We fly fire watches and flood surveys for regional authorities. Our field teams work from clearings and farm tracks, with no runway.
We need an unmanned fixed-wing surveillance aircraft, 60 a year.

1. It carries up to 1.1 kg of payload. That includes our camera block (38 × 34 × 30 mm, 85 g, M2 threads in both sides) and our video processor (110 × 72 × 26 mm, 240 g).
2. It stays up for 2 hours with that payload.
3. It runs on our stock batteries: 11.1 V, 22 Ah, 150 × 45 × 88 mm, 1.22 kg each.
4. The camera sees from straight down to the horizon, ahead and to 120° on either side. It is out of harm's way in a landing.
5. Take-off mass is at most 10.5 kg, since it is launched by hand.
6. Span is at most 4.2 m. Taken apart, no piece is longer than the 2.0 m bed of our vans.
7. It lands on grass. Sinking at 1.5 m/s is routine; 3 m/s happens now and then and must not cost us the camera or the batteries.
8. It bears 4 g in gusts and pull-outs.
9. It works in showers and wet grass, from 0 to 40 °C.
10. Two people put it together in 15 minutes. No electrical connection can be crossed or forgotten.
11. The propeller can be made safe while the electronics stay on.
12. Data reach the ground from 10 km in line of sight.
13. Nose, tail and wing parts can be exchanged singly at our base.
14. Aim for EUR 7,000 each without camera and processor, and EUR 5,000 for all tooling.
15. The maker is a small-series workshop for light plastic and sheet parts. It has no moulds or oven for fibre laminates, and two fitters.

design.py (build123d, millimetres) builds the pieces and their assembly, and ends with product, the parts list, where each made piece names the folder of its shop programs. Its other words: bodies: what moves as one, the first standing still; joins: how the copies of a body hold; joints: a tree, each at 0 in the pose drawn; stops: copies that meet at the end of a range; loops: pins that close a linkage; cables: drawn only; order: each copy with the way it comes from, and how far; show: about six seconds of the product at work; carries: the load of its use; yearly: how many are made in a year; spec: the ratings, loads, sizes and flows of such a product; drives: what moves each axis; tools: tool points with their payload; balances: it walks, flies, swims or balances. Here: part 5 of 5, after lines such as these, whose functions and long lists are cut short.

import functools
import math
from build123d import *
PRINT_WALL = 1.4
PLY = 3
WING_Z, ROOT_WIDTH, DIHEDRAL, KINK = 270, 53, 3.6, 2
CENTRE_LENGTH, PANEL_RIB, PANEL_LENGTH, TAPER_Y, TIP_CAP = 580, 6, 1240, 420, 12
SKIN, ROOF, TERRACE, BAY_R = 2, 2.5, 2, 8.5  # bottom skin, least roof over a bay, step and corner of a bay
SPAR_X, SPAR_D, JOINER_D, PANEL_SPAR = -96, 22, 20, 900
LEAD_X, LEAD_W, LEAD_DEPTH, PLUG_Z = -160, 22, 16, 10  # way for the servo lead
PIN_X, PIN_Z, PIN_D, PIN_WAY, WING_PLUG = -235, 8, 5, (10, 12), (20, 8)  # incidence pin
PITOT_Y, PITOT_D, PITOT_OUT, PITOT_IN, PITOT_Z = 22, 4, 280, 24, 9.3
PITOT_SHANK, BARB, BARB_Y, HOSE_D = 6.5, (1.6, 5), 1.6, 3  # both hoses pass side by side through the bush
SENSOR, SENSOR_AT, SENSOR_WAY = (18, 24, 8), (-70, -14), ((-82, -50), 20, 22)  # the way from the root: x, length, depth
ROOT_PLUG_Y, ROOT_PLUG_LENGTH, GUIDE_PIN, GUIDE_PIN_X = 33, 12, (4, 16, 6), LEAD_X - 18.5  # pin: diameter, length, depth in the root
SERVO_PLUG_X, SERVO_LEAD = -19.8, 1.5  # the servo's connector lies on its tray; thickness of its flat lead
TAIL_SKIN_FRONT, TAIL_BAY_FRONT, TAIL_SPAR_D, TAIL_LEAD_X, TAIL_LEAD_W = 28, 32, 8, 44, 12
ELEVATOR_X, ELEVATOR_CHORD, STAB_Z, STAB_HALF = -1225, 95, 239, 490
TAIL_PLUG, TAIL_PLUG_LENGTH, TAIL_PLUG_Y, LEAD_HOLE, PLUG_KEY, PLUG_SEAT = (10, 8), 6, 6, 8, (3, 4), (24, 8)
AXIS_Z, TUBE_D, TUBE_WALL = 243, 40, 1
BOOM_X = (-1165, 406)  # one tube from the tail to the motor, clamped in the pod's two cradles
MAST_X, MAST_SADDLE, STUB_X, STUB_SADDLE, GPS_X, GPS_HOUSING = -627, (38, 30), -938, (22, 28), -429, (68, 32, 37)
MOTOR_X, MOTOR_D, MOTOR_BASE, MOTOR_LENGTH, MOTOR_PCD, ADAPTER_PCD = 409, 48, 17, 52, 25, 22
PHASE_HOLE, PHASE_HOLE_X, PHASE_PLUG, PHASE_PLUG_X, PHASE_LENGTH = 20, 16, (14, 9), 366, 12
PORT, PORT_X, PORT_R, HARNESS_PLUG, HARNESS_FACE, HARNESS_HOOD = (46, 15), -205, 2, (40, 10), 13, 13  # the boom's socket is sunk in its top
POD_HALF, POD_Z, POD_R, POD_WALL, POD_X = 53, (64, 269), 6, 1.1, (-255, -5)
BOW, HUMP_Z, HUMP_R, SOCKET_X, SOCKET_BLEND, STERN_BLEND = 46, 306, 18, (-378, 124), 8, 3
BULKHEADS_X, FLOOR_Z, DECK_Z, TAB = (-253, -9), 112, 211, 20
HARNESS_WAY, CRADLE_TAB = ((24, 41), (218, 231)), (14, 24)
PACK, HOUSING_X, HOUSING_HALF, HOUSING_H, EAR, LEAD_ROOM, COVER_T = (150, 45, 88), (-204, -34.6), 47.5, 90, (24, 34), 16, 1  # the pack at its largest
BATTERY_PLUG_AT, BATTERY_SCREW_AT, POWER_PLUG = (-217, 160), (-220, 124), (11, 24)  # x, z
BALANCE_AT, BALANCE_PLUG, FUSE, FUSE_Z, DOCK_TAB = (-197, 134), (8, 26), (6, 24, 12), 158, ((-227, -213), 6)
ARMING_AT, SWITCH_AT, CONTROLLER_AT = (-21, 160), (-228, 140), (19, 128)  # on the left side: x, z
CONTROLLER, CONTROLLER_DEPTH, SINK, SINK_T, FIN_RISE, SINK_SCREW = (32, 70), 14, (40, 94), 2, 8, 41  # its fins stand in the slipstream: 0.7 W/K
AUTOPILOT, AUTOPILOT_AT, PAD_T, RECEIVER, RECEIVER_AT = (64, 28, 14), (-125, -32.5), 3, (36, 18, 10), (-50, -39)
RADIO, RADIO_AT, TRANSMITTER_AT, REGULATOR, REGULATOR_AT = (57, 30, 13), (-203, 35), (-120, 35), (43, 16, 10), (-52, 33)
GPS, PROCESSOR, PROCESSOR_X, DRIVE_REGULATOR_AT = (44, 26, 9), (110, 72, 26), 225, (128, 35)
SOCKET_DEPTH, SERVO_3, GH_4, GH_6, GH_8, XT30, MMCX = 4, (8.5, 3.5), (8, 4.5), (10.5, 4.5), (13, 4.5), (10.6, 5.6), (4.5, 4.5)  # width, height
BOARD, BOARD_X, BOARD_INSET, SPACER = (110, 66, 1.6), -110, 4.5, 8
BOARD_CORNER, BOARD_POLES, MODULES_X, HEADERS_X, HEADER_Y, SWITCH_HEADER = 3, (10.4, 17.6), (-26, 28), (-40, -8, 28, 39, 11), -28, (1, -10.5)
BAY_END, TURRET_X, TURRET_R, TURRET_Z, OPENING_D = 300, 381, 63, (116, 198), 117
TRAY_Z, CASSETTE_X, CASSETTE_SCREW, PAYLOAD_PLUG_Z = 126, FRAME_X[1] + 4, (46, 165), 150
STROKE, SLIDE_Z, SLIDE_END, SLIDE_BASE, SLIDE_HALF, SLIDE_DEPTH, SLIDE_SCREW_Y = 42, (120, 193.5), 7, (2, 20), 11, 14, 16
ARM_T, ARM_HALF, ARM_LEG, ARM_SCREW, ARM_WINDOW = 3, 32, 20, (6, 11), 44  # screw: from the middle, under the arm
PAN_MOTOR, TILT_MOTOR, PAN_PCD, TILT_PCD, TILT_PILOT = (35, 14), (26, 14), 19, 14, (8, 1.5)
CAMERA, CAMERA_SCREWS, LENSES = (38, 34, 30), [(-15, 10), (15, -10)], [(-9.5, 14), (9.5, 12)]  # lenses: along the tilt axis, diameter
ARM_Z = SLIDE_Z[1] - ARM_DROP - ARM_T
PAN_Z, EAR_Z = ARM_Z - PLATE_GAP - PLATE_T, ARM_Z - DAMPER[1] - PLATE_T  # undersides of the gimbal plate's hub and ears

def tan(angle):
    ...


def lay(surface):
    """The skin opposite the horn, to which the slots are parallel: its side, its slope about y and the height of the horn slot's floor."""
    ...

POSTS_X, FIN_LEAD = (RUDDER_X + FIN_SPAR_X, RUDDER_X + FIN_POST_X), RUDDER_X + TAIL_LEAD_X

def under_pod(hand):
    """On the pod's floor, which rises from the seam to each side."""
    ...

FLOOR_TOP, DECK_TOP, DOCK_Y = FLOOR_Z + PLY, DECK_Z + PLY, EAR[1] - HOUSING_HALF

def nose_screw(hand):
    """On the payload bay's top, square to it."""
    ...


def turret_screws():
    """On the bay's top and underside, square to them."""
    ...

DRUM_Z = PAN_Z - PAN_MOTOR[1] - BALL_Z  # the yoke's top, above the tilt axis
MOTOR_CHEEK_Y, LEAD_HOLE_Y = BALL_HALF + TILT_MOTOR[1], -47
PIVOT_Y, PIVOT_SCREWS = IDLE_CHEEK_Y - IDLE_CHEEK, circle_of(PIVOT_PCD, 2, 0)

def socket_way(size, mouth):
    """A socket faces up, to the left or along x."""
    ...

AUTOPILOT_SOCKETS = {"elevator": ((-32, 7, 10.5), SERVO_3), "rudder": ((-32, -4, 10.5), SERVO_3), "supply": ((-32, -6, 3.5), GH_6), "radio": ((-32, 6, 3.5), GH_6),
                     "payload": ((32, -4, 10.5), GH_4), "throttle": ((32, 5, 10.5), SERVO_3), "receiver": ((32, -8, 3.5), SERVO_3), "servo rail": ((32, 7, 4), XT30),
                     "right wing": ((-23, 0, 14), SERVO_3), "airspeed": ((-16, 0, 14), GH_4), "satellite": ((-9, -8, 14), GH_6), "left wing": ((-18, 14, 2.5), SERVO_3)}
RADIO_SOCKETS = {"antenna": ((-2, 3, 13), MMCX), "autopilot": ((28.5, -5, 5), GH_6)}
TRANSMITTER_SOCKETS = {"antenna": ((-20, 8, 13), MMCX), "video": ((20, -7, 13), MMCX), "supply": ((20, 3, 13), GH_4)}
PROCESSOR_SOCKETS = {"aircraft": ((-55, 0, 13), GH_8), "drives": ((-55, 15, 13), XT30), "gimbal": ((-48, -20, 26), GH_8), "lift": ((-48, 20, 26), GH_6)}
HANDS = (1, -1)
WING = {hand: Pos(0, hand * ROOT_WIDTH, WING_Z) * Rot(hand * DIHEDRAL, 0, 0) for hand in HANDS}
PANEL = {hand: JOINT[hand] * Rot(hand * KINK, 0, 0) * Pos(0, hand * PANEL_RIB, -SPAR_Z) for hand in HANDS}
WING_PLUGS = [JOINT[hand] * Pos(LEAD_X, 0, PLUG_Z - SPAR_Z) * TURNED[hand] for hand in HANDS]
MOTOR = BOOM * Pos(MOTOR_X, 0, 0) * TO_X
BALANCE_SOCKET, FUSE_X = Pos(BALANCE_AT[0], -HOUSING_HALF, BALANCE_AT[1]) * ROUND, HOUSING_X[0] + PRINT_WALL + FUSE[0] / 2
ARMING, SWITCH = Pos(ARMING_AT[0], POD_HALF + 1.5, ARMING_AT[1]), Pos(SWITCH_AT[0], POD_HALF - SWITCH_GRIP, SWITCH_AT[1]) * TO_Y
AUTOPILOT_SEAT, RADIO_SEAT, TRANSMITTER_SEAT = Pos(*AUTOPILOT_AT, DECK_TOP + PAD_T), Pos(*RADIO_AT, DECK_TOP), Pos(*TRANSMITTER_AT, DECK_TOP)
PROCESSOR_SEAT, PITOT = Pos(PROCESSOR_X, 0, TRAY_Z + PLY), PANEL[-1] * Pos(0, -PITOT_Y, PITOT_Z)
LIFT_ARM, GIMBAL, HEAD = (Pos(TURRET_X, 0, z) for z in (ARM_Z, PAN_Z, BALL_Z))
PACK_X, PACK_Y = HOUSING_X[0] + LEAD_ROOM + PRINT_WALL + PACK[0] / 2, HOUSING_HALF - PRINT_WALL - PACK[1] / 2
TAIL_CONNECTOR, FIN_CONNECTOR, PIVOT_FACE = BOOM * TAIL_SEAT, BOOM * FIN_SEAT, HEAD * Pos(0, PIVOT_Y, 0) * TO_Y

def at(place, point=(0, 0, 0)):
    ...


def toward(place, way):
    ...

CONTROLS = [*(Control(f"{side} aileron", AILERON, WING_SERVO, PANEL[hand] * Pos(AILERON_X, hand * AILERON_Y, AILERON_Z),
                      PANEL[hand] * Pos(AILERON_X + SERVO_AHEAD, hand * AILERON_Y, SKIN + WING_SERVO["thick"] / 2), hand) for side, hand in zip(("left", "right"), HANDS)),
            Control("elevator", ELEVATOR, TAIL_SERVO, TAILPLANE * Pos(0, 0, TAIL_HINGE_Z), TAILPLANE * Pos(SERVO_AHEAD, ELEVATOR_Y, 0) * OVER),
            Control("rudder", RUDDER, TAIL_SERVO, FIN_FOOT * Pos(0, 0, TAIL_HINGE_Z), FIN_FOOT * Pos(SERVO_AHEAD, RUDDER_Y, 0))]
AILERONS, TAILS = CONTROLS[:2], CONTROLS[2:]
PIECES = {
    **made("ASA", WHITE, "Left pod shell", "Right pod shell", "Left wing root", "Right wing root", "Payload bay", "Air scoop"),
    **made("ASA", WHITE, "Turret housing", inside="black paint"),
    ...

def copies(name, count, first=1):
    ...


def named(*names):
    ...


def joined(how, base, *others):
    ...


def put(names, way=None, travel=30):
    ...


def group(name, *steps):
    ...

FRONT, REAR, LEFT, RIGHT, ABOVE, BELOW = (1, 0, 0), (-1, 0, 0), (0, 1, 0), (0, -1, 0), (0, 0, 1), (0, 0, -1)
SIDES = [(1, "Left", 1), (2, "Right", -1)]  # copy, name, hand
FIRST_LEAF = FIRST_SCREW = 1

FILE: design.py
for number, (control, surface, horn_name, tray, servo, core, skin) in enumerate(zip(
        CONTROLS, ("Aileron-1", "Aileron-2", "Elevator-1", "Rudder-1"), ("Aileron horn-1", "Aileron horn-2", "Elevator horn-1", "Rudder horn-1"),
        ("Left servo tray-1", "Right servo tray-1", "Tail servo tray-1", "Tail servo tray-2"), ("Wing servo-1", "Wing servo-2", "Tail servo-1", "Tail servo-2"),
        ("Left panel core-1", "Right panel core-1", "Tailplane core-1", "Fin core-1"), ("Panel skin-1", "Panel skin-2", "Tailplane skin-1", "Fin skin-1")), 1):
    control.copy = dict(surface=surface, laminate=surface.replace("-", " laminate-"), horn=horn_name, tray=tray, servo=servo, arm=servo.replace("-", " arm-"), core=core, skin=skin, rod=f"Pushrod-{number}",
                        clevises=copies("Clevis", 2, 2 * number - 1), pins=copies("Clevis pin", 2, 2 * number - 1), screws=copies("Servo screw", len(control.screws), FIRST_SCREW),
                        **{key: copies(name, 2, 2 * number - 1) for key, name in (("blocks", "Tray block"), ("inserts", "Block insert"), ("block screws", "Block screw"), ("clips", "Clevis clip"))},
                        plug=f"Servo plug-{number}", socket=f"Servo socket-{number}", lid=[f"Aileron skin-{number}"] if control in AILERONS else [],
                        fixed=copies("Fixed leaf", len(control.leaves), FIRST_LEAF), moving=copies("Moving leaf", len(control.leaves), FIRST_LEAF))
    FIRST_LEAF, FIRST_SCREW = FIRST_LEAF + len(control.leaves), FIRST_SCREW + len(control.screws)


def control_joins(control):
    c = control.copy
    return [*joined("glue", c["surface"], c["laminate"], c["horn"], *c["lid"], *c["moving"]), *joined("glue", c["core"], c["skin"], *c["blocks"], *c["fixed"]),
            *joined("glue", c["tray"], c["plug"]), *joined("press", c["plug"], c["socket"]),
            *([*pair, "press"] for pair in zip(c["inserts"], c["blocks"])), *([*pair, "snap"] for pair in zip(c["clips"], c["pins"]))]


def control_groups(control):
    c, (servo_end, horn_end) = control.copy, control.clevises
    return [group(control.name, put(c["surface"]), *(put(name, toward(control.hinge * control.slope, ABOVE)) for name in c["lid"]), put(c["laminate"], toward(control.hinge * control.slope, REAR), 115),
                  put(c["horn"], toward(control.hinge * control.slope, (0, 0, -lay(control.surface)[0]))), put(c["fixed"] + c["moving"], toward(control.hinge * control.slope, FRONT))),
            group(f"{control.name} servo", put(c["tray"]), put([c["servo"], c["arm"]], toward(control.tray, ABOVE), 60), put(c["screws"], toward(control.case, LEFT)),
                  put(c["plug"], toward(control.tray, ABOVE)), {"put": [c["socket"]], "path": [toward(control.connector, (0, -6.5, 0)), toward(control.connector, (0, 0, 30))]}),
            group(f"{control.name} pushrod", put(c["rod"]), put(c["clevises"][0], toward(servo_end, BELOW)), put(c["clevises"][1], toward(horn_end, BELOW)))]


def control_steps(control):
    c = control.copy
    return [put(f"@{control.name}", toward(control.hinge, REAR), 130), put(c["blocks"], control.out), put(c["inserts"], control.out), put(f"@{control.name} servo", control.out, 50),
            put(c["block screws"], control.out), put(f"@{control.name} pushrod", control.out), put(c["pins"], toward(control.hinge, RIGHT), 10),
            *(put(clip, toward(place, BELOW), 6) for clip, place in zip(c["clips"], control.clevises))]


def wing_groups(number, side, hand):
    down, inboard, outboard = (toward(PANEL[hand], (0, y, z)) for y, z in ((0, -1), (-hand, 0), (hand, 0)))
    under, out = toward(WING[hand], BELOW), toward(WING[hand], (0, hand, 0))
    sensor = {"put": named("Airspeed sensor"), "path": [toward(PANEL[hand], (0, 0, 3)), toward(PANEL[hand], (0, 50, 0))]}  # through a window of the rib
    bush, pitot = ([put("Pitot bush", FRONT, 50)], [put("Pitot probe", FRONT, 60), put("Pitot screw", down, 15), sensor]) if hand < 0 else ([], [])
    return [group(f"{side} centre wing", put(f"{side} centre core"), put(f"Centre spar-{number}", under), put(f"Centre skin-{number}", under), put(f"{side} centre laminate", out, CENTRE_LENGTH + 10),
                  put(f"Joint rib-{number}", out), put(f"Wing socket-{number}", out), put(f"{side} wing root", toward(WING[hand], (0, -hand, 0)), 70),
                  put([f"Root plug-{number}", f"Guide pin-{number}", f"Wing seal-{number}"], BELOW)),
            group(f"{side} spar", put(f"Panel spar-{number}"), put(f"{side} panel rib", inboard), put(f"Panel joiner-{number}", inboard, 130), put(f"Joiner pin-{number}", down)),
            group(f"{side} panel", put(f"{side} panel core"), put(f"@{side} spar", down, 40), *bush, put(f"Panel skin-{number}", down), put(f"{side} panel laminate", outboard, PANEL_LENGTH + 10),
                  put(f"Spar strip-{number}", down), *pitot, put([f"Wing plug-{number}", f"Incidence pin-{number}"], toward(WING[hand], (0, -hand, 0))),
                  put(f"{side} tip cap", outboard), *control_steps(CONTROLS[number - 1]))]


def wing_joins(number, side, hand):
    return [*joined("glue", f"{side} centre core", f"Centre spar-{number}", f"Centre skin-{number}", f"{side} centre laminate", f"Joint rib-{number}", f"{side} wing root"),
            *joined("glue", f"Centre spar-{number}", "Centre joiner", f"{side} wing root", f"Joint rib-{number}"), *joined("glue", f"Joint rib-{number}", f"Wing socket-{number}"),
            *joined("glue", f"{side} wing root", f"Root plug-{number}", f"Guide pin-{number}", f"Wing seal-{number}"), *joined("glue", f"Root collar-{number}", "Wing dock", f"Root socket-{number}"),
            *joined("glue", f"{side} panel core", f"Panel spar-{number}", f"{side} panel laminate", f"{side} panel rib", f"{side} tip cap"),
            *joined("glue", f"{side} centre laminate", f"Centre skin-{number}"), *joined("glue", f"{side} panel laminate", f"Panel skin-{number}", f"Spar strip-{number}"),
            *joined("glue", f"Panel spar-{number}", f"Panel joiner-{number}", f"Joiner pin-{number}", f"{side} panel rib"), *joined("glue", f"{side} panel rib", f"Wing plug-{number}", f"Incidence pin-{number}")]


SEAM_STRIPS = ("Stern strip", "Back strip", "Hump strip")
JOINS = [
    *(join for k, side, _ in SIDES for join in joined("glue", f"{side} pod shell", *copies("Bulkhead", 2), *SEAM_STRIPS, f"Keel-{k}", "Nose frame", "Belly nut block", "Wing dock")),
    *joined("glue", "Left pod shell", "Right pod shell", "Battery floor", "Avionics deck", "Arming socket", *copies("Air scoop", 2), *copies("Vent screen", 2)), *joined("glue", "Right pod shell", "Hatch frame"),
    *(join for name in copies("Bulkhead", 2) for join in joined("glue", name, "Battery floor", "Avionics deck", *copies("Keel", 2), name.replace("Bulkhead", "Tube cradle"))),
    *joined("glue", "Battery floor", *copies("Battery guide", 2), *copies("Keel", 2), "Battery dock", "Hatch frame"), *joined("glue", "Power collar", "Battery dock", "Battery plug"),
    *joined("glue", "Battery housing", "Battery socket", "Balance socket", "Battery fuse"), *joined("glue", "Battery", "Battery pad"),
    *joined("glue", "Avionics deck", *copies("Tube cradle", 2), *copies("Battery keeper", 2), "Battery dock", "Wing dock", "Autopilot pad", "Data radio", "Video transmitter", "Pilot receiver", "Servo regulator"),
    *joined("glue", "Autopilot pad", "Autopilot"), *joined("glue", "Bulkhead-2", "Nose frame"), *joined("press", "Arming socket", "Arming plug"),
    *joined("glue", "Battery lid", "Lid gasket", *copies("Lid washer", 4)), *joined("press", "Hatch frame", *copies("Lid insert", 4)), *joined("press", "Battery dock", "Dock insert"),
    *joined("glue", "Belly nut block", "Bulkhead"), *joined("press", "Belly nut block", *copies("Belly insert", 2)),
    *joined("press", "Nose frame", *copies("Belly insert", 2, 3), *copies("Nose insert", 2), *copies("Controller insert", 2)), *joined("glue", "Payload collar", "Nose frame", "Payload socket"),
    *(join for k in (1, 2) for join in (*joined("press", f"Tube cradle-{k}", *copies("Cap insert", 2, 2 * k - 1), *copies("Wing insert", 2, 2 * k - 1)), *joined("glue", f"Tube cap-{k}", f"Tube pin-{k}"))),
    *joined("press", "Motor mount", *copies("Grommet", 4)), *joined("press", "Phase plug", "Phase socket"), *joined("glue", "Phase plug", "Phase collar"),
    *joined("press", "Boom", "Phase grommet", "Phase collar", *copies("Boom grommet", 2), "Saddle rivet"),
    *joined("glue", "Harness port", "Boom", "Harness socket"), *joined("press", "Harness socket", "Harness plug"),
    *joined("glue", "Tail collar-1", "Boom plug", "Tail socket-1"), *joined("glue", "Tail collar-2", "Fin saddle", "Tail socket-2"),
    *joined("glue", "Boom", "Boom plug", "Receiver housing", "Mast saddle", "Stub saddle", "Fin saddle"), *joined("press", "Boom plug", *copies("Tail insert", 2)),
    *joined("glue", "Receiver housing", "Satellite receiver"), *joined("glue", "Mast saddle", "Antenna socket-1"), *joined("glue", "Stub saddle", "Antenna socket-2"),
    *joined("glue", "Fin core", "Fin spar", "Fin laminate", "Fin post-2", "Plug seat"), *joined("glue", "Plug seat", "Tail plug-2", "Fin skin"), *joined("glue", "Fin spar", "Fin post-1"), *joined("glue", "Fin skin", "Fin laminate"),
    *joined("glue", "Tailplane core", "Tailplane spar", "Tailplane laminate", "Tailplane saddle"), *joined("glue", "Tailplane saddle", "Tailplane spar", "Tail plug-1"), *joined("glue", "Tailplane skin", "Tailplane laminate"),
    *joined("glue", "Left wing root", "Right wing root", "Root dowel"), *(join for side in SIDES for join in wing_joins(*side)),
    *joined("glue", "Right panel core", "Pitot bush"), *joined("glue", "Panel skin-2", "Airspeed sensor"), *(join for control in CONTROLS for join in control_joins(control)),
    *joined("glue", "Belly pad", "Belly shell", *copies("Belly plank", 2)), *joined("press", "Belly pad", *copies("Belly plug", 4)),
    *joined("press", "Turret housing", *copies("Turret insert", 4)), *joined("glue", "Payload tray", "Drive regulator"),
    *joined("glue", "Payload bay", *copies("Vent screen", 2, 3), *copies("Air scoop", 2, 3)), *joined("press", "Payload bay", *copies("Slide insert", 4)), *joined("glue", "Payload bulkhead", "Payload tray", "Payload plug"),
    *joined("glue", "Bearing side head", "Outer ring"), *joined("press", "Tilt pivot", "Pivot sleeve"),
]


def belly_steps(name, number, travel):
    """Square to the pod's floor, on each side of its seam."""
    return [put(f"{name}-{number + k - 1}", toward(under_pod(hand), BELOW), travel) for k, _, hand in SIDES]


def turret_steps(name):
    return [put(f"{name}-{k}", toward(place, ABOVE), 15) for k, place in enumerate(turret_screws(), 1)]


# The boom's leads are drawn in once its saddles are bonded, bare ends first, out through the port's slot; their contacts are crimped there and latched in the socket.
# With the boom clamped in the pod, the controller's leads are fed in through the hump's open back and forward to the tube's mouth, where the motor is plugged on.
ORDER = [
    *(step for control in CONTROLS for step in control_groups(control)),
    *(step for side in SIDES for step in wing_groups(*side)),
    group("centre wing", put("@Left centre wing"), put("Root dowel", RIGHT), put("Centre joiner", toward(WING[1], RIGHT), 180), put("@Right centre wing", toward(WING[-1], RIGHT), 180)),
    group("fin", put("Fin core"), put(["Fin spar", "Plug seat"], LEFT), put("Tail plug-2", LEFT), put("Fin skin", LEFT), put("Fin laminate", FRONT, 270), put(copies("Fin post", 2), BELOW, 60), *control_steps(TAILS[1])),
    group("tailplane saddle", put("Tailplane saddle"), put("Tail plug-1", FRONT, 160), put("Tailplane spar", LEFT, 450)),
    group("tailplane", put("Tailplane core"), put("@tailplane saddle", ABOVE, 40), put("Tailplane skin", REAR, 230), put("Tailplane laminate", FRONT, 220), *control_steps(TAILS[0])),
    group("boom plug", put("Boom plug"), put(copies("Tail insert", 2), ABOVE), put("Tail collar-1", REAR), put("Tail socket-1", REAR)),
    group("fin saddle", put("Fin saddle"), put("Tail collar-2", ABOVE), put("Tail socket-2", ABOVE)),
    group("receiver", put("Receiver housing"), put("Satellite receiver", BELOW)),
    group("mast", put("Mast saddle"), put("Antenna socket-1", BELOW), put("Mast antenna", ABOVE)),
    group("stub", put("Stub saddle"), put("Antenna socket-2", ABOVE), put("Stub antenna", BELOW)),
    group("harness port", put("Harness port"), put("Harness socket", ABOVE)),
    group("boom", put("Boom"), put([*copies("Boom grommet", 2), "Phase grommet"], ABOVE), put("@boom plug", REAR, 60),
          put("@receiver", ABOVE), put("@mast", ABOVE), put("@stub", BELOW), put("@fin saddle", ABOVE, 50), put("Saddle rivet", ABOVE), put("Saddle screw", RIGHT, 60), put("Saddle nut", LEFT),
          put("@harness port", ABOVE, 50)),
    group("motor connector", put("Phase plug"), put("Phase collar", FRONT), put("Phase socket", REAR)),
    group("wing dock", put("Wing dock"), put(copies("Root collar", 2), ABOVE), put(copies("Root socket", 2), ABOVE)),
    group("motor", put("Motor mount"), put(copies("Grommet", 4), FRONT), put(["Motor stator", "Motor rotor"], FRONT), put(copies("Motor screw", 4), REAR), put("Propeller adapter", FRONT), put(copies("Adapter screw", 4), FRONT, 60)),
    *(group(f"cradle {k}", put(f"Tube cradle-{k}"), put([*copies("Cap insert", 2, 2 * k - 1), *copies("Wing insert", 2, 2 * k - 1)], ABOVE, 40)) for k in (1, 2)),
    group("dock", put("Battery dock"), put(["Dock insert", "Power collar"], RIGHT), put("Battery plug", RIGHT)),
    group("nut block", put("Belly nut block"), *belly_steps("Belly insert", 1, 30)),
    group("deck", put("Avionics deck"), put(copies("Battery keeper", 2), BELOW)),
    group("inner frame", put("Battery floor"), put(copies("Board spacer", 4), BELOW), put(copies("Spacer screw", 4), ABOVE), put("Power board", BELOW), put(copies("Board screw", 4), BELOW), put(copies("Keel", 2), BELOW, 50),
          put(copies("Battery guide", 2), ABOVE), put("@dock", ABOVE), put("@deck", ABOVE), put("Bulkhead-1", REAR), put("Bulkhead-2", FRONT), put("@nut block", BELOW), put("@cradle 1", ABOVE, 70), put("@cradle 2", ABOVE, 70),
          put(["Autopilot pad", "Data radio", "Video transmitter", "Pilot receiver", "Servo regulator"], ABOVE, 70), put("Autopilot", ABOVE, 70), put("@wing dock", ABOVE, 70)),
    group("nose frame", put("Nose frame"), *belly_steps("Belly insert", 3, 30), *(put(f"Nose insert-{k}", toward(nose_screw(hand), ABOVE)) for k, _, hand in SIDES),
          put(copies("Controller insert", 2), LEFT), put("Payload collar", FRONT), put("Payload socket", FRONT)),
    group("hatch frame", put("Hatch frame"), put(copies("Lid insert", 4), RIGHT)),
    group("right shell", put("Right pod shell"), put("@hatch frame", LEFT, 70)),
    group("belly", put("Belly pad"), put("Belly shell", BELOW, 70), put("Belly plank-1", ABOVE), put("Belly plank-2", ABOVE)),
    group("batteries", put("Battery housing"), put("Battery socket", LEFT), put("Balance socket", RIGHT), put("Battery fuse", FRONT, 10), put("Battery-1", ABOVE, 100), put("Battery pad", ABOVE, 100), put("Battery-2", ABOVE, 100),
          put("Housing cover", ABOVE), put(copies("Cover screw", 4), ABOVE)),
    group("lid", put("Battery lid"), put("Lid gasket", LEFT), put(copies("Lid washer", 4), LEFT)),
    group("bearing side", put("Bearing side head"), put(["Inner ring", "Outer ring"], LEFT)),
    group("camera head", put("Motor side head"), put(["Tilt stator", "Tilt rotor"], LEFT), put(copies("Tilt rotor screw", 4), RIGHT), put("Camera", RIGHT, 50), put(copies("Camera screw", 2), LEFT),
          put("@bearing side", RIGHT), put(copies("Camera screw", 2, 3), RIGHT)),
    group("gimbal", put("Pan yoke"), put(["Pan stator", "Pan rotor"], ABOVE), put(copies("Pan rotor screw", 4), BELOW, 60), put("@camera head", BELOW, 70), put(copies("Tilt stator screw", 4), LEFT),
          put("Tilt pivot", RIGHT, 45), put(copies("Pivot screw", 2), RIGHT, 45), put("Pivot sleeve", RIGHT, 45), put("Gimbal plate", ABOVE), put(copies("Pan stator screw", 4), ABOVE)),
    group("cassette", put("Payload tray"), put("Payload bulkhead", REAR), put("Payload plug", REAR), put(["Video processor", "Drive regulator"], ABOVE), put(copies("Processor screw", 4), BELOW)),
    group("turret", put("Turret housing"), *turret_steps("Turret insert")),
    group("payload", put("Payload bay"), put(copies("Air scoop", 2, 3), LEFT), put(copies("Vent screen", 2, 3), RIGHT, 10), put(copies("Slide insert", 4), FRONT), put(["Lift slide", "Lift carriage"], FRONT), put(copies("Slide screw", 4), FRONT),
          put("Lift arm", FRONT), put(copies("Arm screw", 2), FRONT, 110), put("@turret", FRONT, 135), *turret_steps("Turret screw"),
          put(copies("Damper", 4), BELOW, 90), put("@gimbal", BELOW, 100), put(copies("Damper screw", 4), BELOW, 100), put("@cassette", REAR, 270), put(copies("Tray screw", 2), REAR, 40)),
    put("Left pod shell"), put(["Arming socket", *copies("Air scoop", 2)], LEFT), put(["Avionics switch", *copies("Vent screen", 2)], RIGHT, 70), put("Switch nut", LEFT), put("@inner frame", RIGHT, 110), put("@nose frame", FRONT, 70),
    put(SEAM_STRIPS, RIGHT), put("@right shell", RIGHT, 70), put("Motor controller", LEFT), put(copies("Controller screw", 2), LEFT),
    put("@boom", REAR, 800), put(copies("Tube cap", 2), ABOVE, 70), put([*copies("Cap screw", 4), *copies("Tube pin", 2)], ABOVE, 70),
    put("Harness plug", ABOVE), put("@motor connector", FRONT, 60), put("@motor", FRONT), put("Mount screw-1", LEFT), put("Mount screw-2", RIGHT),
    put("@fin", ABOVE, 70), put(copies("Fin screw", 2), BELOW), put("@tailplane", REAR, 160), put(copies("Tailplane screw", 2), ABOVE),
    put("@centre wing", ABOVE, 50), put(copies("Wing washer", 4), ABOVE, 40), put(copies("Wing bolt", 4), ABOVE, 50),
    *(step for k, side, hand in SIDES for step in (put(f"@{side} panel", toward(WING[hand], (0, hand, 0)), 130), put(f"Lock screw-{k}", toward(WING[hand], BELOW)))),
    put("@payload", FRONT, 50), *(put(f"Nose screw-{k}", toward(nose_screw(hand), ABOVE), 15) for k, _, hand in SIDES), put("@belly", BELOW), *belly_steps("Belly screw", 1, 80), *belly_steps("Belly screw", 3, 80),
    *belly_steps("Belly plug", 1, 20), *belly_steps("Belly plug", 3, 20),
    put("@batteries", RIGHT, 110), put("Battery screw", RIGHT, 60), put("@lid", RIGHT), put(copies("Lid screw", 4), RIGHT),
    put("Propeller", FRONT, 40), put("Propeller washer", FRONT), put("Propeller nut", FRONT), put("Arming plug", LEFT),
]


# ---- Leads

def course(d, body, corners):
    """Straight runs between corners, joined by bends of a little over three diameters."""
    corners = [Vector(c) for c in corners]
    ways = [(b - a).normalized() for a, b in zip(corners, corners[1:])]
    through = [(corners[0], ways[0])]
    for corner, before, after in zip(corners[1:], ways, ways[1:]):
        reach = max(2, 3.2 * d * tan(before.get_angle(after) / 2))
        through += [(corner - before * reach, before), (corner + after * reach, after)]
    return [[body, list(p), list(way)] for p, way in (*through, (corners[-1], ways[-1]))]


def lead(d, *corners, finish="black rubber", body="frame", then=None):
    """then: the body and corners that follow a free length."""
    return {"d": d, "finish": finish, "through": course(d, body, corners) + (course(d, *then) if then else [])}


def plugged(seat, size, socket, out):
    """Corners from the floor of a unit's socket to a point out in front of it."""
    mouth, way = Vector(socket[0]), socket_way(size, socket[0])
    return [at(seat, mouth + way * reach) for reach in (-SOCKET_DEPTH, out)]


def autopilot(socket, out):
    return plugged(AUTOPILOT_SEAT, AUTOPILOT, AUTOPILOT_SOCKETS[socket], out)


def radio(socket, out):
    return plugged(RADIO_SEAT, RADIO, RADIO_SOCKETS[socket], out)


def transmitter(socket, out):
    return plugged(TRANSMITTER_SEAT, RADIO, TRANSMITTER_SOCKETS[socket], out)


def processor(socket, out):
    return plugged(PROCESSOR_SEAT, PROCESSOR, PROCESSOR_SOCKETS[socket], out)


RED = "red rubber"
PACK_REAR, POLE_X, PLUS_Z, MINUS_Z, LINK_Z = PACK_X - PACK[0] / 2, BATTERY_PLUG_AT[0], BATTERY_PLUG_AT[1] - 6, BATTERY_PLUG_AT[1] + 6, FUSE_Z + FUSE[2] / 2
BOARD_ENDS, PLUG_LEVEL, HEADER_LEVEL = (BOARD_X - BOARD[0] / 2, BOARD_X + BOARD[0] / 2), FLOOR_Z - SPACER - 6, FLOOR_Z - SPACER - 9
ARMING_BACK, CONTROLLER_BACK, SOCKET_BACK, WAY_TOP, WAY_FOOT = POD_HALF - 16.5, POD_HALF - CONTROLLER_DEPTH, CASSETTE_X - 11, HARNESS_WAY[1][1] - 3.5, HARNESS_WAY[1][0] + 2.5
STAB_LEAD, WINDINGS, VENT_R = ELEVATOR_X + TAIL_LEAD_X, MOTOR_X + 19, (MOTOR_PCD - 1) / 2
HOOD_Z, ROOT_BACK = AXIS_Z + HARNESS_FACE + HARNESS_HOOD - 2.8, WING_Z - 10


def from_header(number, z):
    return [(BOARD_X + HEADERS_X[number] + 1, HEADER_Y, level) for level in (HEADER_LEVEL, z)]


def in_wing(hand):
    """From the root's plug to the socket at the wing joint."""
    mouth = ROOT_PLUG_Y + WING_PLUG[1] / 2
    return lead(3.5, (LEAD_X, hand * mouth, WING_Z + 9), (LEAD_X, hand * (mouth + 8), WING_Z + 9), at(WING[hand], (LEAD_X, hand * 10, PLUG_Z)), at(WING_PLUGS[hand < 0], (0, -10, 0)))


def on_tray(control, *corners):
    return [at(control.tray, (x, control.hand * y, z)) for x, y, z in corners]


def servo_lead(control):
    """From the servo's foot to the plug on its tray."""
    x, back = SERVO_PLUG_X, control.servo["plug"] - TAIL_PLUG_LENGTH
    return lead(SERVO_LEAD, *on_tray(control, *((u, v, control.level) for u, v in ((-2, control.foot), (-2, back - 6), (x, back - 6), (x, back)))))


def servo_loop(control, *corners):
    """Into the socket on the tray, after 60 or more of slack: the tray comes out far enough to be unplugged."""
    return [*on_tray(control, *corners, (SERVO_PLUG_X, 4, control.level)), at(control.connector, (0, -10, 0))]

def phase_lead(d, x, down, lane, pole, vent):
    """From the controller at x in an arch through the hump, which lets the socket be drawn out of the tube's mouth, and from the plug to the windings.
    down: x where it enters the tube; lane: its height in it; pole, vent: y, z on the connector and in the mount."""
    (y1, z1), (y2, z2), top, side = pole, vent, HUMP_Z - 15, TUBE_D / 2 + 4.5
    rear, front = PHASE_PLUG_X - PHASE_LENGTH, PHASE_PLUG_X + PHASE_LENGTH
    return [lead(d, (x, CONTROLLER_BACK, 150), (x, side, 150), (x, side, top), (down, 0, top), (down, 0, AXIS_Z + lane), (60, 0, AXIS_Z + lane), (120, 2 * y1, AXIS_Z + lane), (rear - 30, y1, AXIS_Z + z1), (rear, y1, AXIS_Z + z1)),
            lead(d, (front, y1, AXIS_Z + z1), (front + 5, y1, AXIS_Z + z1), (BOOM_X[1] - 5, y2, AXIS_Z + z2), (WINDINGS, y2, AXIS_Z + z2))]


def to_harness(x, hand, *corners):
    """Over the boom's top into the hood of its plug; the last corner lies under the turn."""
    return [*corners, (x, corners[-1][1], HOOD_Z), (x, hand * HARNESS_PLUG[1] / 2, HOOD_Z)]


def satellite_lead(x):
    """Up from the autopilot's top, and aft through the wing dock's window to x."""
    floor, bend = autopilot("satellite", 10)
    return [floor, bend, (x, *bend[1:])]


def from_harness(x, y, z):
    """From the back of the boom's socket, aft between the cheeks of its port."""
    return [(x, y, AXIS_Z + HARNESS_FACE - 10), (x, y, z), (PORT_X - PORT[0] / 2 - 6, y, z)]


def pitot_hose(hand):
    """Its loop lets the probe come out of the bush, and the sensor out of the rib, to have the hose pushed on."""
    y, front, rear, turn = hand * BARB_Y - PITOT_Y, -51 - 2 * hand, -75 + 2 * hand, -102 + 2 * hand
    corners = ((-PITOT_IN - BARB[1], y, PITOT_Z), (front, y, PITOT_Z), (front, turn, 8), (rear, turn, 6), (rear, SENSOR_AT[1] - SENSOR[1] / 2, 6))
    return lead(HOSE_D, *(at(PANEL[-1], p) for p in corners), finish="clear")


def service_loop(socket, hand):
    """It lets the payload's cassette come out as far as the processor's sockets."""
    return [*processor(socket, 12), (100, hand * 20, 167), (100, hand * 38, 178)]


CABLES = [
    # In the battery housing: poles, fused link and balance leads
    lead(4, (PACK_REAR, -42.5, PLUS_Z), (POLE_X, -42.5, PLUS_Z), (POLE_X, DOCK_Y - 16, PLUS_Z), finish=RED),
    lead(4, (PACK_REAR, 30, 190), (FUSE_X, 30, 190), (FUSE_X, -42.5, 190), (POLE_X, -42.5, MINUS_Z), (POLE_X, DOCK_Y - 16, MINUS_Z)),
    *(lead(4, (PACK_REAR, hand * 27, LINK_Z), (FUSE_X, hand * 27, LINK_Z), (FUSE_X, hand * FUSE[1] / 2, LINK_Z), finish=RED) for hand in HANDS),
    *(lead(2.5, (PACK_REAR, hand * PACK_Y, BALANCE_AT[1] + hand * 6), (BALANCE_AT[0], hand * PACK_Y, BALANCE_AT[1] + hand * 6), at(BALANCE_SOCKET, (0, -10, hand * 6)), finish="white rubber") for hand in HANDS),
    # Dock to power board, avionics switch, and the motor's branch
    *(lead(4, (POLE_X, DOCK_Y + 14, z), (POLE_X, y + 4, z), (POLE_X, y, PLUG_LEVEL), (BOARD_ENDS[0], y, PLUG_LEVEL), finish=finish) for y, z, finish in zip(BOARD_POLES, (PLUS_Z, MINUS_Z), (RED, "black rubber"))),
    lead(3, at(SWITCH, (0, 0, -14)), at(SWITCH, (0, 0, -25)), (SWITCH_AT[0], 27, 80), *((BOARD_X + SWITCH_HEADER[0], SWITCH_HEADER[1], z) for z in (80, HEADER_LEVEL)), finish=RED),
    lead(4, (BOARD_ENDS[1], BOARD_POLES[0], PLUG_LEVEL), (ARMING_AT[0], BOARD_POLES[0], PLUG_LEVEL), (ARMING_AT[0], BOARD_POLES[0], PLUS_Z), (ARMING_AT[0], ARMING_BACK, PLUS_Z), finish=RED),
    lead(4, (ARMING_AT[0], ARMING_BACK, MINUS_Z), (ARMING_AT[0], 23, MINUS_Z), (9, 23, 156), (9, CONTROLLER_BACK, 156), finish=RED),
    lead(4, (BOARD_ENDS[1], BOARD_POLES[1], PLUG_LEVEL), (12, BOARD_POLES[1], PLUG_LEVEL), (12, CONTROLLER_BACK, PLUG_LEVEL)),
    *phase_lead(3.5, 13, 11, -8, (4.4, -1.8), (VENT_R, 0)), *phase_lead(3.5, 16.8, 15, -3.5, (0, -1.8), (0, -VENT_R)),
    *phase_lead(3.5, 20.6, 19, 1, (-4.4, -1.8), (-VENT_R, 0)), *phase_lead(2, 23.6, 22.5, 5.5, (0, 2.5), (0, VENT_R)),
    lead(2, (20, CONTROLLER_BACK, 122), (20, -27.5, 122), (20, -27.5, 170), (8, -27.5, 195), (8, -27.5, WAY_TOP), autopilot("throttle", 0)[0]),
    # Supplies and signals of the avionics deck
    lead(3, *from_header(0, 80), (-236, 14, 80), (-236, 14, 185), (-214, 8, 200), (-214, 8, 218.5), *autopilot("supply", 33)[::-1], finish=RED),
    lead(3, *from_header(1, 80), (27, 33, 80), (27, 33, 168), (14, 33, 190), (14, 33, WAY_FOOT), (REGULATOR_AT[0] + REGULATOR[0] / 2, 33, WAY_FOOT), finish=RED),
    lead(4, (REGULATOR_AT[0], REGULATOR_AT[1] - REGULATOR[1] / 2, 218.5), *autopilot("servo rail", 41)[::-1], finish=RED),
    lead(2.5, *from_header(3, 84), (36, 22, 84), (36, 22, 110), (32, 36.5, 135), (32, 36.5, 172), (8, 37.5, 200), (8, 37.5, WAY_TOP), (-45, 37.5, WAY_TOP), (-75, 38, 240), *transmitter("supply", 13)[::-1], finish=RED),
    lead(2, *radio("autopilot", 8), *autopilot("radio", 11)[::-1]),
    lead(2, autopilot("receiver", 0)[0], autopilot("receiver", RECEIVER_AT[0] - RECEIVER[0] / 2 - AUTOPILOT_AT[0] - AUTOPILOT[0] / 2)[1]),
    # The pilot's receiver has its two antennas at right angles, taped inside the plastic hump and clear of the battery
    lead(1.2, (RECEIVER_AT[0] + RECEIVER[0] / 2, -36, WAY_FOOT), (1, -36, WAY_FOOT), (1, -50.5, 232), (1, -50.5, 284), finish="grey rubber"),
    lead(1.2, (RECEIVER_AT[0] + RECEIVER[0] / 2, -32.5, WAY_FOOT), (0, -32.5, WAY_FOOT), (28, -31, 208), (36, -15, 208), (39.2, -4, 208), finish="grey rubber"),
    # Payload socket: 12 V, the battery's voltage for the drives, control, and the video coax to the transmitter
    lead(3, *from_header(2, 80), (45, -6, 80), (45, -6, PAYLOAD_PLUG_Z + 2), (SOCKET_BACK, -6, PAYLOAD_PLUG_Z + 2), finish=RED),
    lead(3, *from_header(4, 75.5), (49, -6, 75.5), (49, -6, PAYLOAD_PLUG_Z - 2), (SOCKET_BACK, -6, PAYLOAD_PLUG_Z - 2), finish=RED),
    lead(2.5, (SOCKET_BACK, 0, PAYLOAD_PLUG_Z), (34, 0, PAYLOAD_PLUG_Z), (30, -36.5, 165), (14, -36.5, 195), (14, -36.5, WAY_TOP), autopilot("payload", 0)[0]),
    lead(2.5, (SOCKET_BACK, 6, PAYLOAD_PLUG_Z), (36, 6, PAYLOAD_PLUG_Z), (6, 10, 175), (6, 28, 195), (6, 28, WAY_TOP), (-45, 28, WAY_TOP), (-75, 28, 240), *transmitter("video", 13)[::-1]),
    # Wing: fixed leads from the autopilot to the dock, and on from the roots' plugs
    lead(3, *autopilot("left wing", 12), (LEAD_X + 7, 14, 219.5), (LEAD_X + 7, ROOT_PLUG_Y, 219.5), (LEAD_X + 7, ROOT_PLUG_Y, 236), (LEAD_X, ROOT_PLUG_Y, 252), (LEAD_X, ROOT_PLUG_Y, ROOT_BACK)),
    lead(3, *autopilot("right wing", 5), (LEAD_X, -ROOT_PLUG_Y, 254), (LEAD_X, -ROOT_PLUG_Y, ROOT_BACK)),
    lead(2, *autopilot("airspeed", 5), (LEAD_X + 6, -ROOT_PLUG_Y, 254), (LEAD_X + 6, -ROOT_PLUG_Y, ROOT_BACK)),
    *(in_wing(hand) for hand in HANDS), *(servo_lead(control) for control in CONTROLS),
    *(lead(SERVO_LEAD, at(place, (0, 10, 0)), *servo_loop(control, (-17, -110, 0), (-17, -55, 0), (-42, -55, 0), (-42, 4, 0))) for place, control in zip(WING_PLUGS, AILERONS)),
    lead(2, at(WING_PLUGS[1], (-6, 10, 0)), *(at(PANEL[-1], p) for p in ((LEAD_X + 6, -30, PLUG_Z), (SPAR_X - 24, -70, 25.8), (SPAR_X + 18, -70, 25.8), (SENSOR_AT[0], -50, 19), (SENSOR_AT[0], -20, 19), (SENSOR_AT[0], -20, SKIN + SENSOR[2])))),
    *(pitot_hose(hand) for hand in HANDS),
    # To the boom's plug, and on from its socket: elevator, rudder, satellite receiver and the two antennas
    *(lead(3, *to_harness(x, -1, *autopilot(socket, AUTOPILOT_AT[0] - AUTOPILOT[0] / 2 - x))) for x, socket in ((-196, "elevator"), (-203, "rudder"))),
    lead(3, *to_harness(-210, -1, *satellite_lead(-210))),
    lead(2.5, *to_harness(PORT_X, 1, radio("antenna", 0)[0])),
    lead(2.5, *to_harness(-193, 1, *transmitter("antenna", 13), (-193, 43, 240))),
    lead(3, *from_harness(-196, -2.5, 229), (-290, -9, 233), (POSTS_X[0] - 20, -9, 233), (-1100, TAIL_PLUG_Y, STAB_Z), at(TAIL_CONNECTOR, (0, -10, 0))),
    lead(SERVO_LEAD, at(TAIL_CONNECTOR, (0, TAIL_PLUG_LENGTH, 0)), (STAB_LEAD, TAIL_PLUG_Y, STAB_Z), *servo_loop(TAILS[0], (-23, 16, 0), (-23, 8, 3), (-22, -19, 3), (-32.5, -19, 1.5), (-32.5, 4, 0))),
    lead(3, *from_harness(-203, -2.5, 232.5), (-290, -9, 237), (STUB_X - 12, -9, 237), (FIN_LEAD + 16, 0, 236), (FIN_LEAD, 0, 236), at(FIN_CONNECTOR, (0, -10, 0))),
    lead(SERVO_LEAD, at(FIN_CONNECTOR, (0, TAIL_PLUG_LENGTH, 0)), *servo_loop(TAILS[1], (-23, -49, 0), (-38, -37, 0), (-38, 4, 0))),
    lead(3, *from_harness(-210, -2.5, 236), (-290, 0, 246.5), (GPS_X + 14, 0, 246.5), (GPS_X + 14, 0, AXIS_Z + GPS_HOUSING[2] - PRINT_WALL - GPS[2])),
    lead(2.5, *from_harness(PORT_X, 2.5, 236), (-290, 7, 248), (MAST_X + 60, 7, 248), (MAST_X + 25, 0, 248), (MAST_X, 0, 248), (MAST_X, 0, AXIS_Z + MAST_SADDLE[1] - 7.5)),
    lead(2.5, *from_harness(-193, 2.5, 232), (-290, 11, 244), (STUB_X + 60, 11, 244), (STUB_X + 25, 0, 244), (STUB_X, 0, 244), (STUB_X, 0, AXIS_Z - STUB_SADDLE[1] + 7.5)),
    # Payload module
    lead(4, (CASSETTE_X + 9, 0, PAYLOAD_PLUG_Z), (110, 0, PAYLOAD_PLUG_Z), *processor("aircraft", 30)[::-1]),
    lead(2.5, (CASSETTE_X + 9, 6, PAYLOAD_PLUG_Z), (104, 6, PAYLOAD_PLUG_Z), (112, DRIVE_REGULATOR_AT[1], PAYLOAD_PLUG_Z), (112, DRIVE_REGULATOR_AT[1], TRAY_Z + PLY + REGULATOR[2]), finish=RED),
    lead(2.5, (DRIVE_REGULATOR_AT[0] + REGULATOR[0] / 2, DRIVE_REGULATOR_AT[1], 134), (159, DRIVE_REGULATOR_AT[1], 134), *processor("drives", 11)[::-1], finish=RED),
    lead(2.5, *service_loop("lift", 1), (280, 36, 165), (BAY_END + 7, 36, 160), (BAY_END + 7, SLIDE_HALF + 12.5, 160)),
    lead(3, *service_loop("gimbal", -1), (255, -32, 165), then=("lift", [(322, -32, PAN_Z - 2), (335, -32, PAN_Z - 2), (335, 0, PAN_Z - 2), (TURRET_X - PAN_MOTOR[0] / 2, 0, PAN_Z - 2)])),
    lead(2, *(at(HEAD, (0, y, z)) for y, z in ((PAN_MOTOR[0] / 2, DRUM_Z + 2.5), (MOTOR_CHEEK_Y - 6, DRUM_Z + 2.5), (MOTOR_CHEEK_Y - 6, 26), (MOTOR_CHEEK_Y - 2, TILT_MOTOR[0] / 2))), body="pan"),
    lead(2.5, *(at(HEAD, (0, y, z)) for y, z in ((-PAN_MOTOR[0] / 2, DRUM_Z + 2.5), (LEAD_HOLE_Y, DRUM_Z + 2.5), (LEAD_HOLE_Y, 0), (PIVOT_Y - 2, 0))), body="pan",
         then=("tilt", [at(HEAD, (0, y, 0)) for y in (-CAMERA[1] / 2 - 1, -CAMERA[1] / 2)])),
]


# ---- Axes

THROWS = {"left aileron": (-12, 20), "right aileron": (-12, 20), "elevator": (-20, 20), "rudder": (-25, 25)}


def control_bodies(control):
    c = control.copy
    return {control.name: [c["surface"], c["laminate"], c["horn"], *c["lid"], *c["moving"]], f"{control.name} servo": [c["arm"]], f"{control.name} pushrod": [c["rod"], *c["clevises"], *c["pins"], *c["clips"]]}


def hinge(name, on, point, axis, **more):
    return {"name": name, "type": "hinge", "on": on, "moves": name, "at": list(point), "axis": list(axis), **more}


def control_joints(control):
    return [hinge(control.name, "frame", at(control.horn), control.axis, range=list(THROWS[control.name])), hinge(f"{control.name} servo", "frame", at(control.tray), control.axis),
            hinge(f"{control.name} pushrod", control.name, control.pins[1], control.axis)]


def control_drive(control):
    """The servo's stall torque and speed through the lever of arm and horn; a third of the stall torque may be held."""
    lever = abs(control.surface["eye"]) / control.servo["arm"]
    peak = control.servo["stall"] * lever
    return {"joint": control.name, "by": [control.copy["servo"], control.copy["arm"]], "rated": round(peak / 3, 2), "peak": round(peak, 2), "speed": round(control.servo["speed"] / lever)}


def surfaces(left, right, elevator, rudder):
    return dict(zip(THROWS, (left, right, elevator, rudder)))


product = {
    "name": "Talon 120 fixed-wing surveillance UAV",
    "yearly": 60,
    "balances": True,
    "pieces": PIECES,
    "bodies": {
        "frame": ["Left pod shell-1"],
        "propeller": [*named("Motor rotor", "Propeller adapter", "Propeller", "Propeller washer", "Propeller nut"), *copies("Adapter screw", 4)],
        **{name: names for control in CONTROLS for name, names in control_bodies(control).items()},
        "lift": [*named("Lift carriage", "Lift arm", "Gimbal plate", "Pan stator"), *copies("Arm screw", 2), *copies("Damper", 4), *copies("Damper screw", 4), *copies("Pan stator screw", 4)],
        "pan": [*named("Pan rotor", "Pan yoke", "Tilt stator", "Tilt pivot", "Pivot sleeve", "Inner ring"), *copies("Pan rotor screw", 4), *copies("Tilt stator screw", 4), *copies("Pivot screw", 2)],
        "tilt": [*named("Tilt rotor", "Motor side head", "Bearing side head", "Camera", "Outer ring"), *copies("Tilt rotor screw", 4), *copies("Camera screw", 4)],
    },
    "joins": JOINS,
    "joints": [hinge("propeller", "frame", at(MOTOR), FRONT), *(joint for control in CONTROLS for joint in control_joints(control)),
               {"name": "lift", "type": "slide", "on": "frame", "moves": "lift", "at": [BAY_END + 6, 0, ARM_Z - ARM_SCREW[1]], "axis": list(ABOVE), "range": [-STROKE, 0]},
               hinge("pan", "lift", at(GIMBAL), ABOVE, range=[-170, 170]), hinge("tilt", "pan", at(HEAD), LEFT, range=[-90, 0])],
    "stops": [{"joint": "lift", "at": end, "between": named("Lift carriage", "Lift slide")} for end in (-STROKE, 0)],
    "loops": [{"between": [f"{control.name} pushrod", f"{control.name} servo"], "at": control.pins[0], "axis": control.axis} for control in CONTROLS],
    "drives": [{"joint": "propeller", "by": named("Motor stator", "Motor rotor"), "rated": 0.8, "peak": 1.4, "speed": 39000},
               *(control_drive(control) for control in CONTROLS),
               {"joint": "lift", "by": named("Lift slide", "Lift carriage"), "rated": 10, "peak": 25, "speed": 25},
               {"joint": "pan", "by": named("Pan stator", "Pan rotor"), "rated": 0.05, "peak": 0.1, "speed": 120},
               {"joint": "tilt", "by": named("Tilt stator", "Tilt rotor"), "rated": 0.03, "peak": 0.05, "speed": 120}],
    "tools": [{"on": "Payload bay-1", "at": [PROCESSOR_X, 0, TRAY_Z], "payload_kg": 1.1}],
    # Supply: two 3S packs in series through an 80 A fuse, 22.2 V 22 Ah, by battery socket and plug to the power board and its shunt. Their balance and thermistor leads end on the balance socket.
    # 22.2 V, 45 A peak: power board, through the arming plug (60 A link; pulled, it stops the propeller and nothing else), to the motor controller; three phases and the Hall lead
    #   in the boom, through the phase plug, to the propeller motor; throttle lead from the autopilot. The controller parks the blades level for landing, and on command in a glide.
    # 22.2 V, 7 A peak: power board's 10 A fuse and the avionics switch, which stops all other drives, to four branches with a fuse each:
    # 6.5 V, 10 A (5 A fuse, XT30 plug): servo regulator to the autopilot's servo rail, which also backs up its 5 V; root and wing plugs to the aileron servos, harness and tail plugs to elevator and rudder servos; each servo has its own plug.
    # 5 V, 2 A (1 A fuse): power board to the autopilot, and from it data radio, pilot's receiver, satellite receiver and airspeed sensor.
    # 12 V, 2 A (2 A fuse), 16 W used: power board to the video transmitter, and through the payload plug to the video processor, slip ring and camera.
    # 12 V, 5 A (3 A fuse), 30 W at all three peaks: power board through the payload plug to the drive regulator, and by the processor's drive input to lift, pan motor, slip ring and tilt motor.
    # Video goes from the processor through the payload plug and a coax to the transmitter. Links: data 900 MHz, safety pilot 2.4 GHz, video 5.8 GHz.
    "cables": CABLES,
    "order": ORDER,
    "show": [{"move": {"propeller": 1080, **surfaces(20, -12, 0, 25), "lift": -STROKE}, "seconds": 1.8, "steady": True},
             {"move": {"propeller": 1800, **surfaces(-12, 20, 20, -25), "tilt": -90, "pan": -120}, "seconds": 1.2, "steady": True},
             {"move": {"propeller": 2700, **surfaces(0, 0, -20, 0), "tilt": -60, "pan": 60}, "seconds": 1.5, "steady": True},
             {"move": {"propeller": 3780, "elevator": 0, "pan": 0, "tilt": 0, "lift": 0}, "seconds": 1.8, "steady": True}],
    "carries": [{"on": ["Payload tray-1"], "newtons": 11}],
    # It balances 124 behind the leading edge as drawn, and 105 with the full payload; the neutral point lies near 177.
    "spec": {"grams": 8600, "size": [1830, 3780, None], "volts": 22.2, "watts": 190, "run_hours": 2,
             "loads": [{"on": "Propeller-1", "newtons": 45, "way": list(FRONT)}]},
}
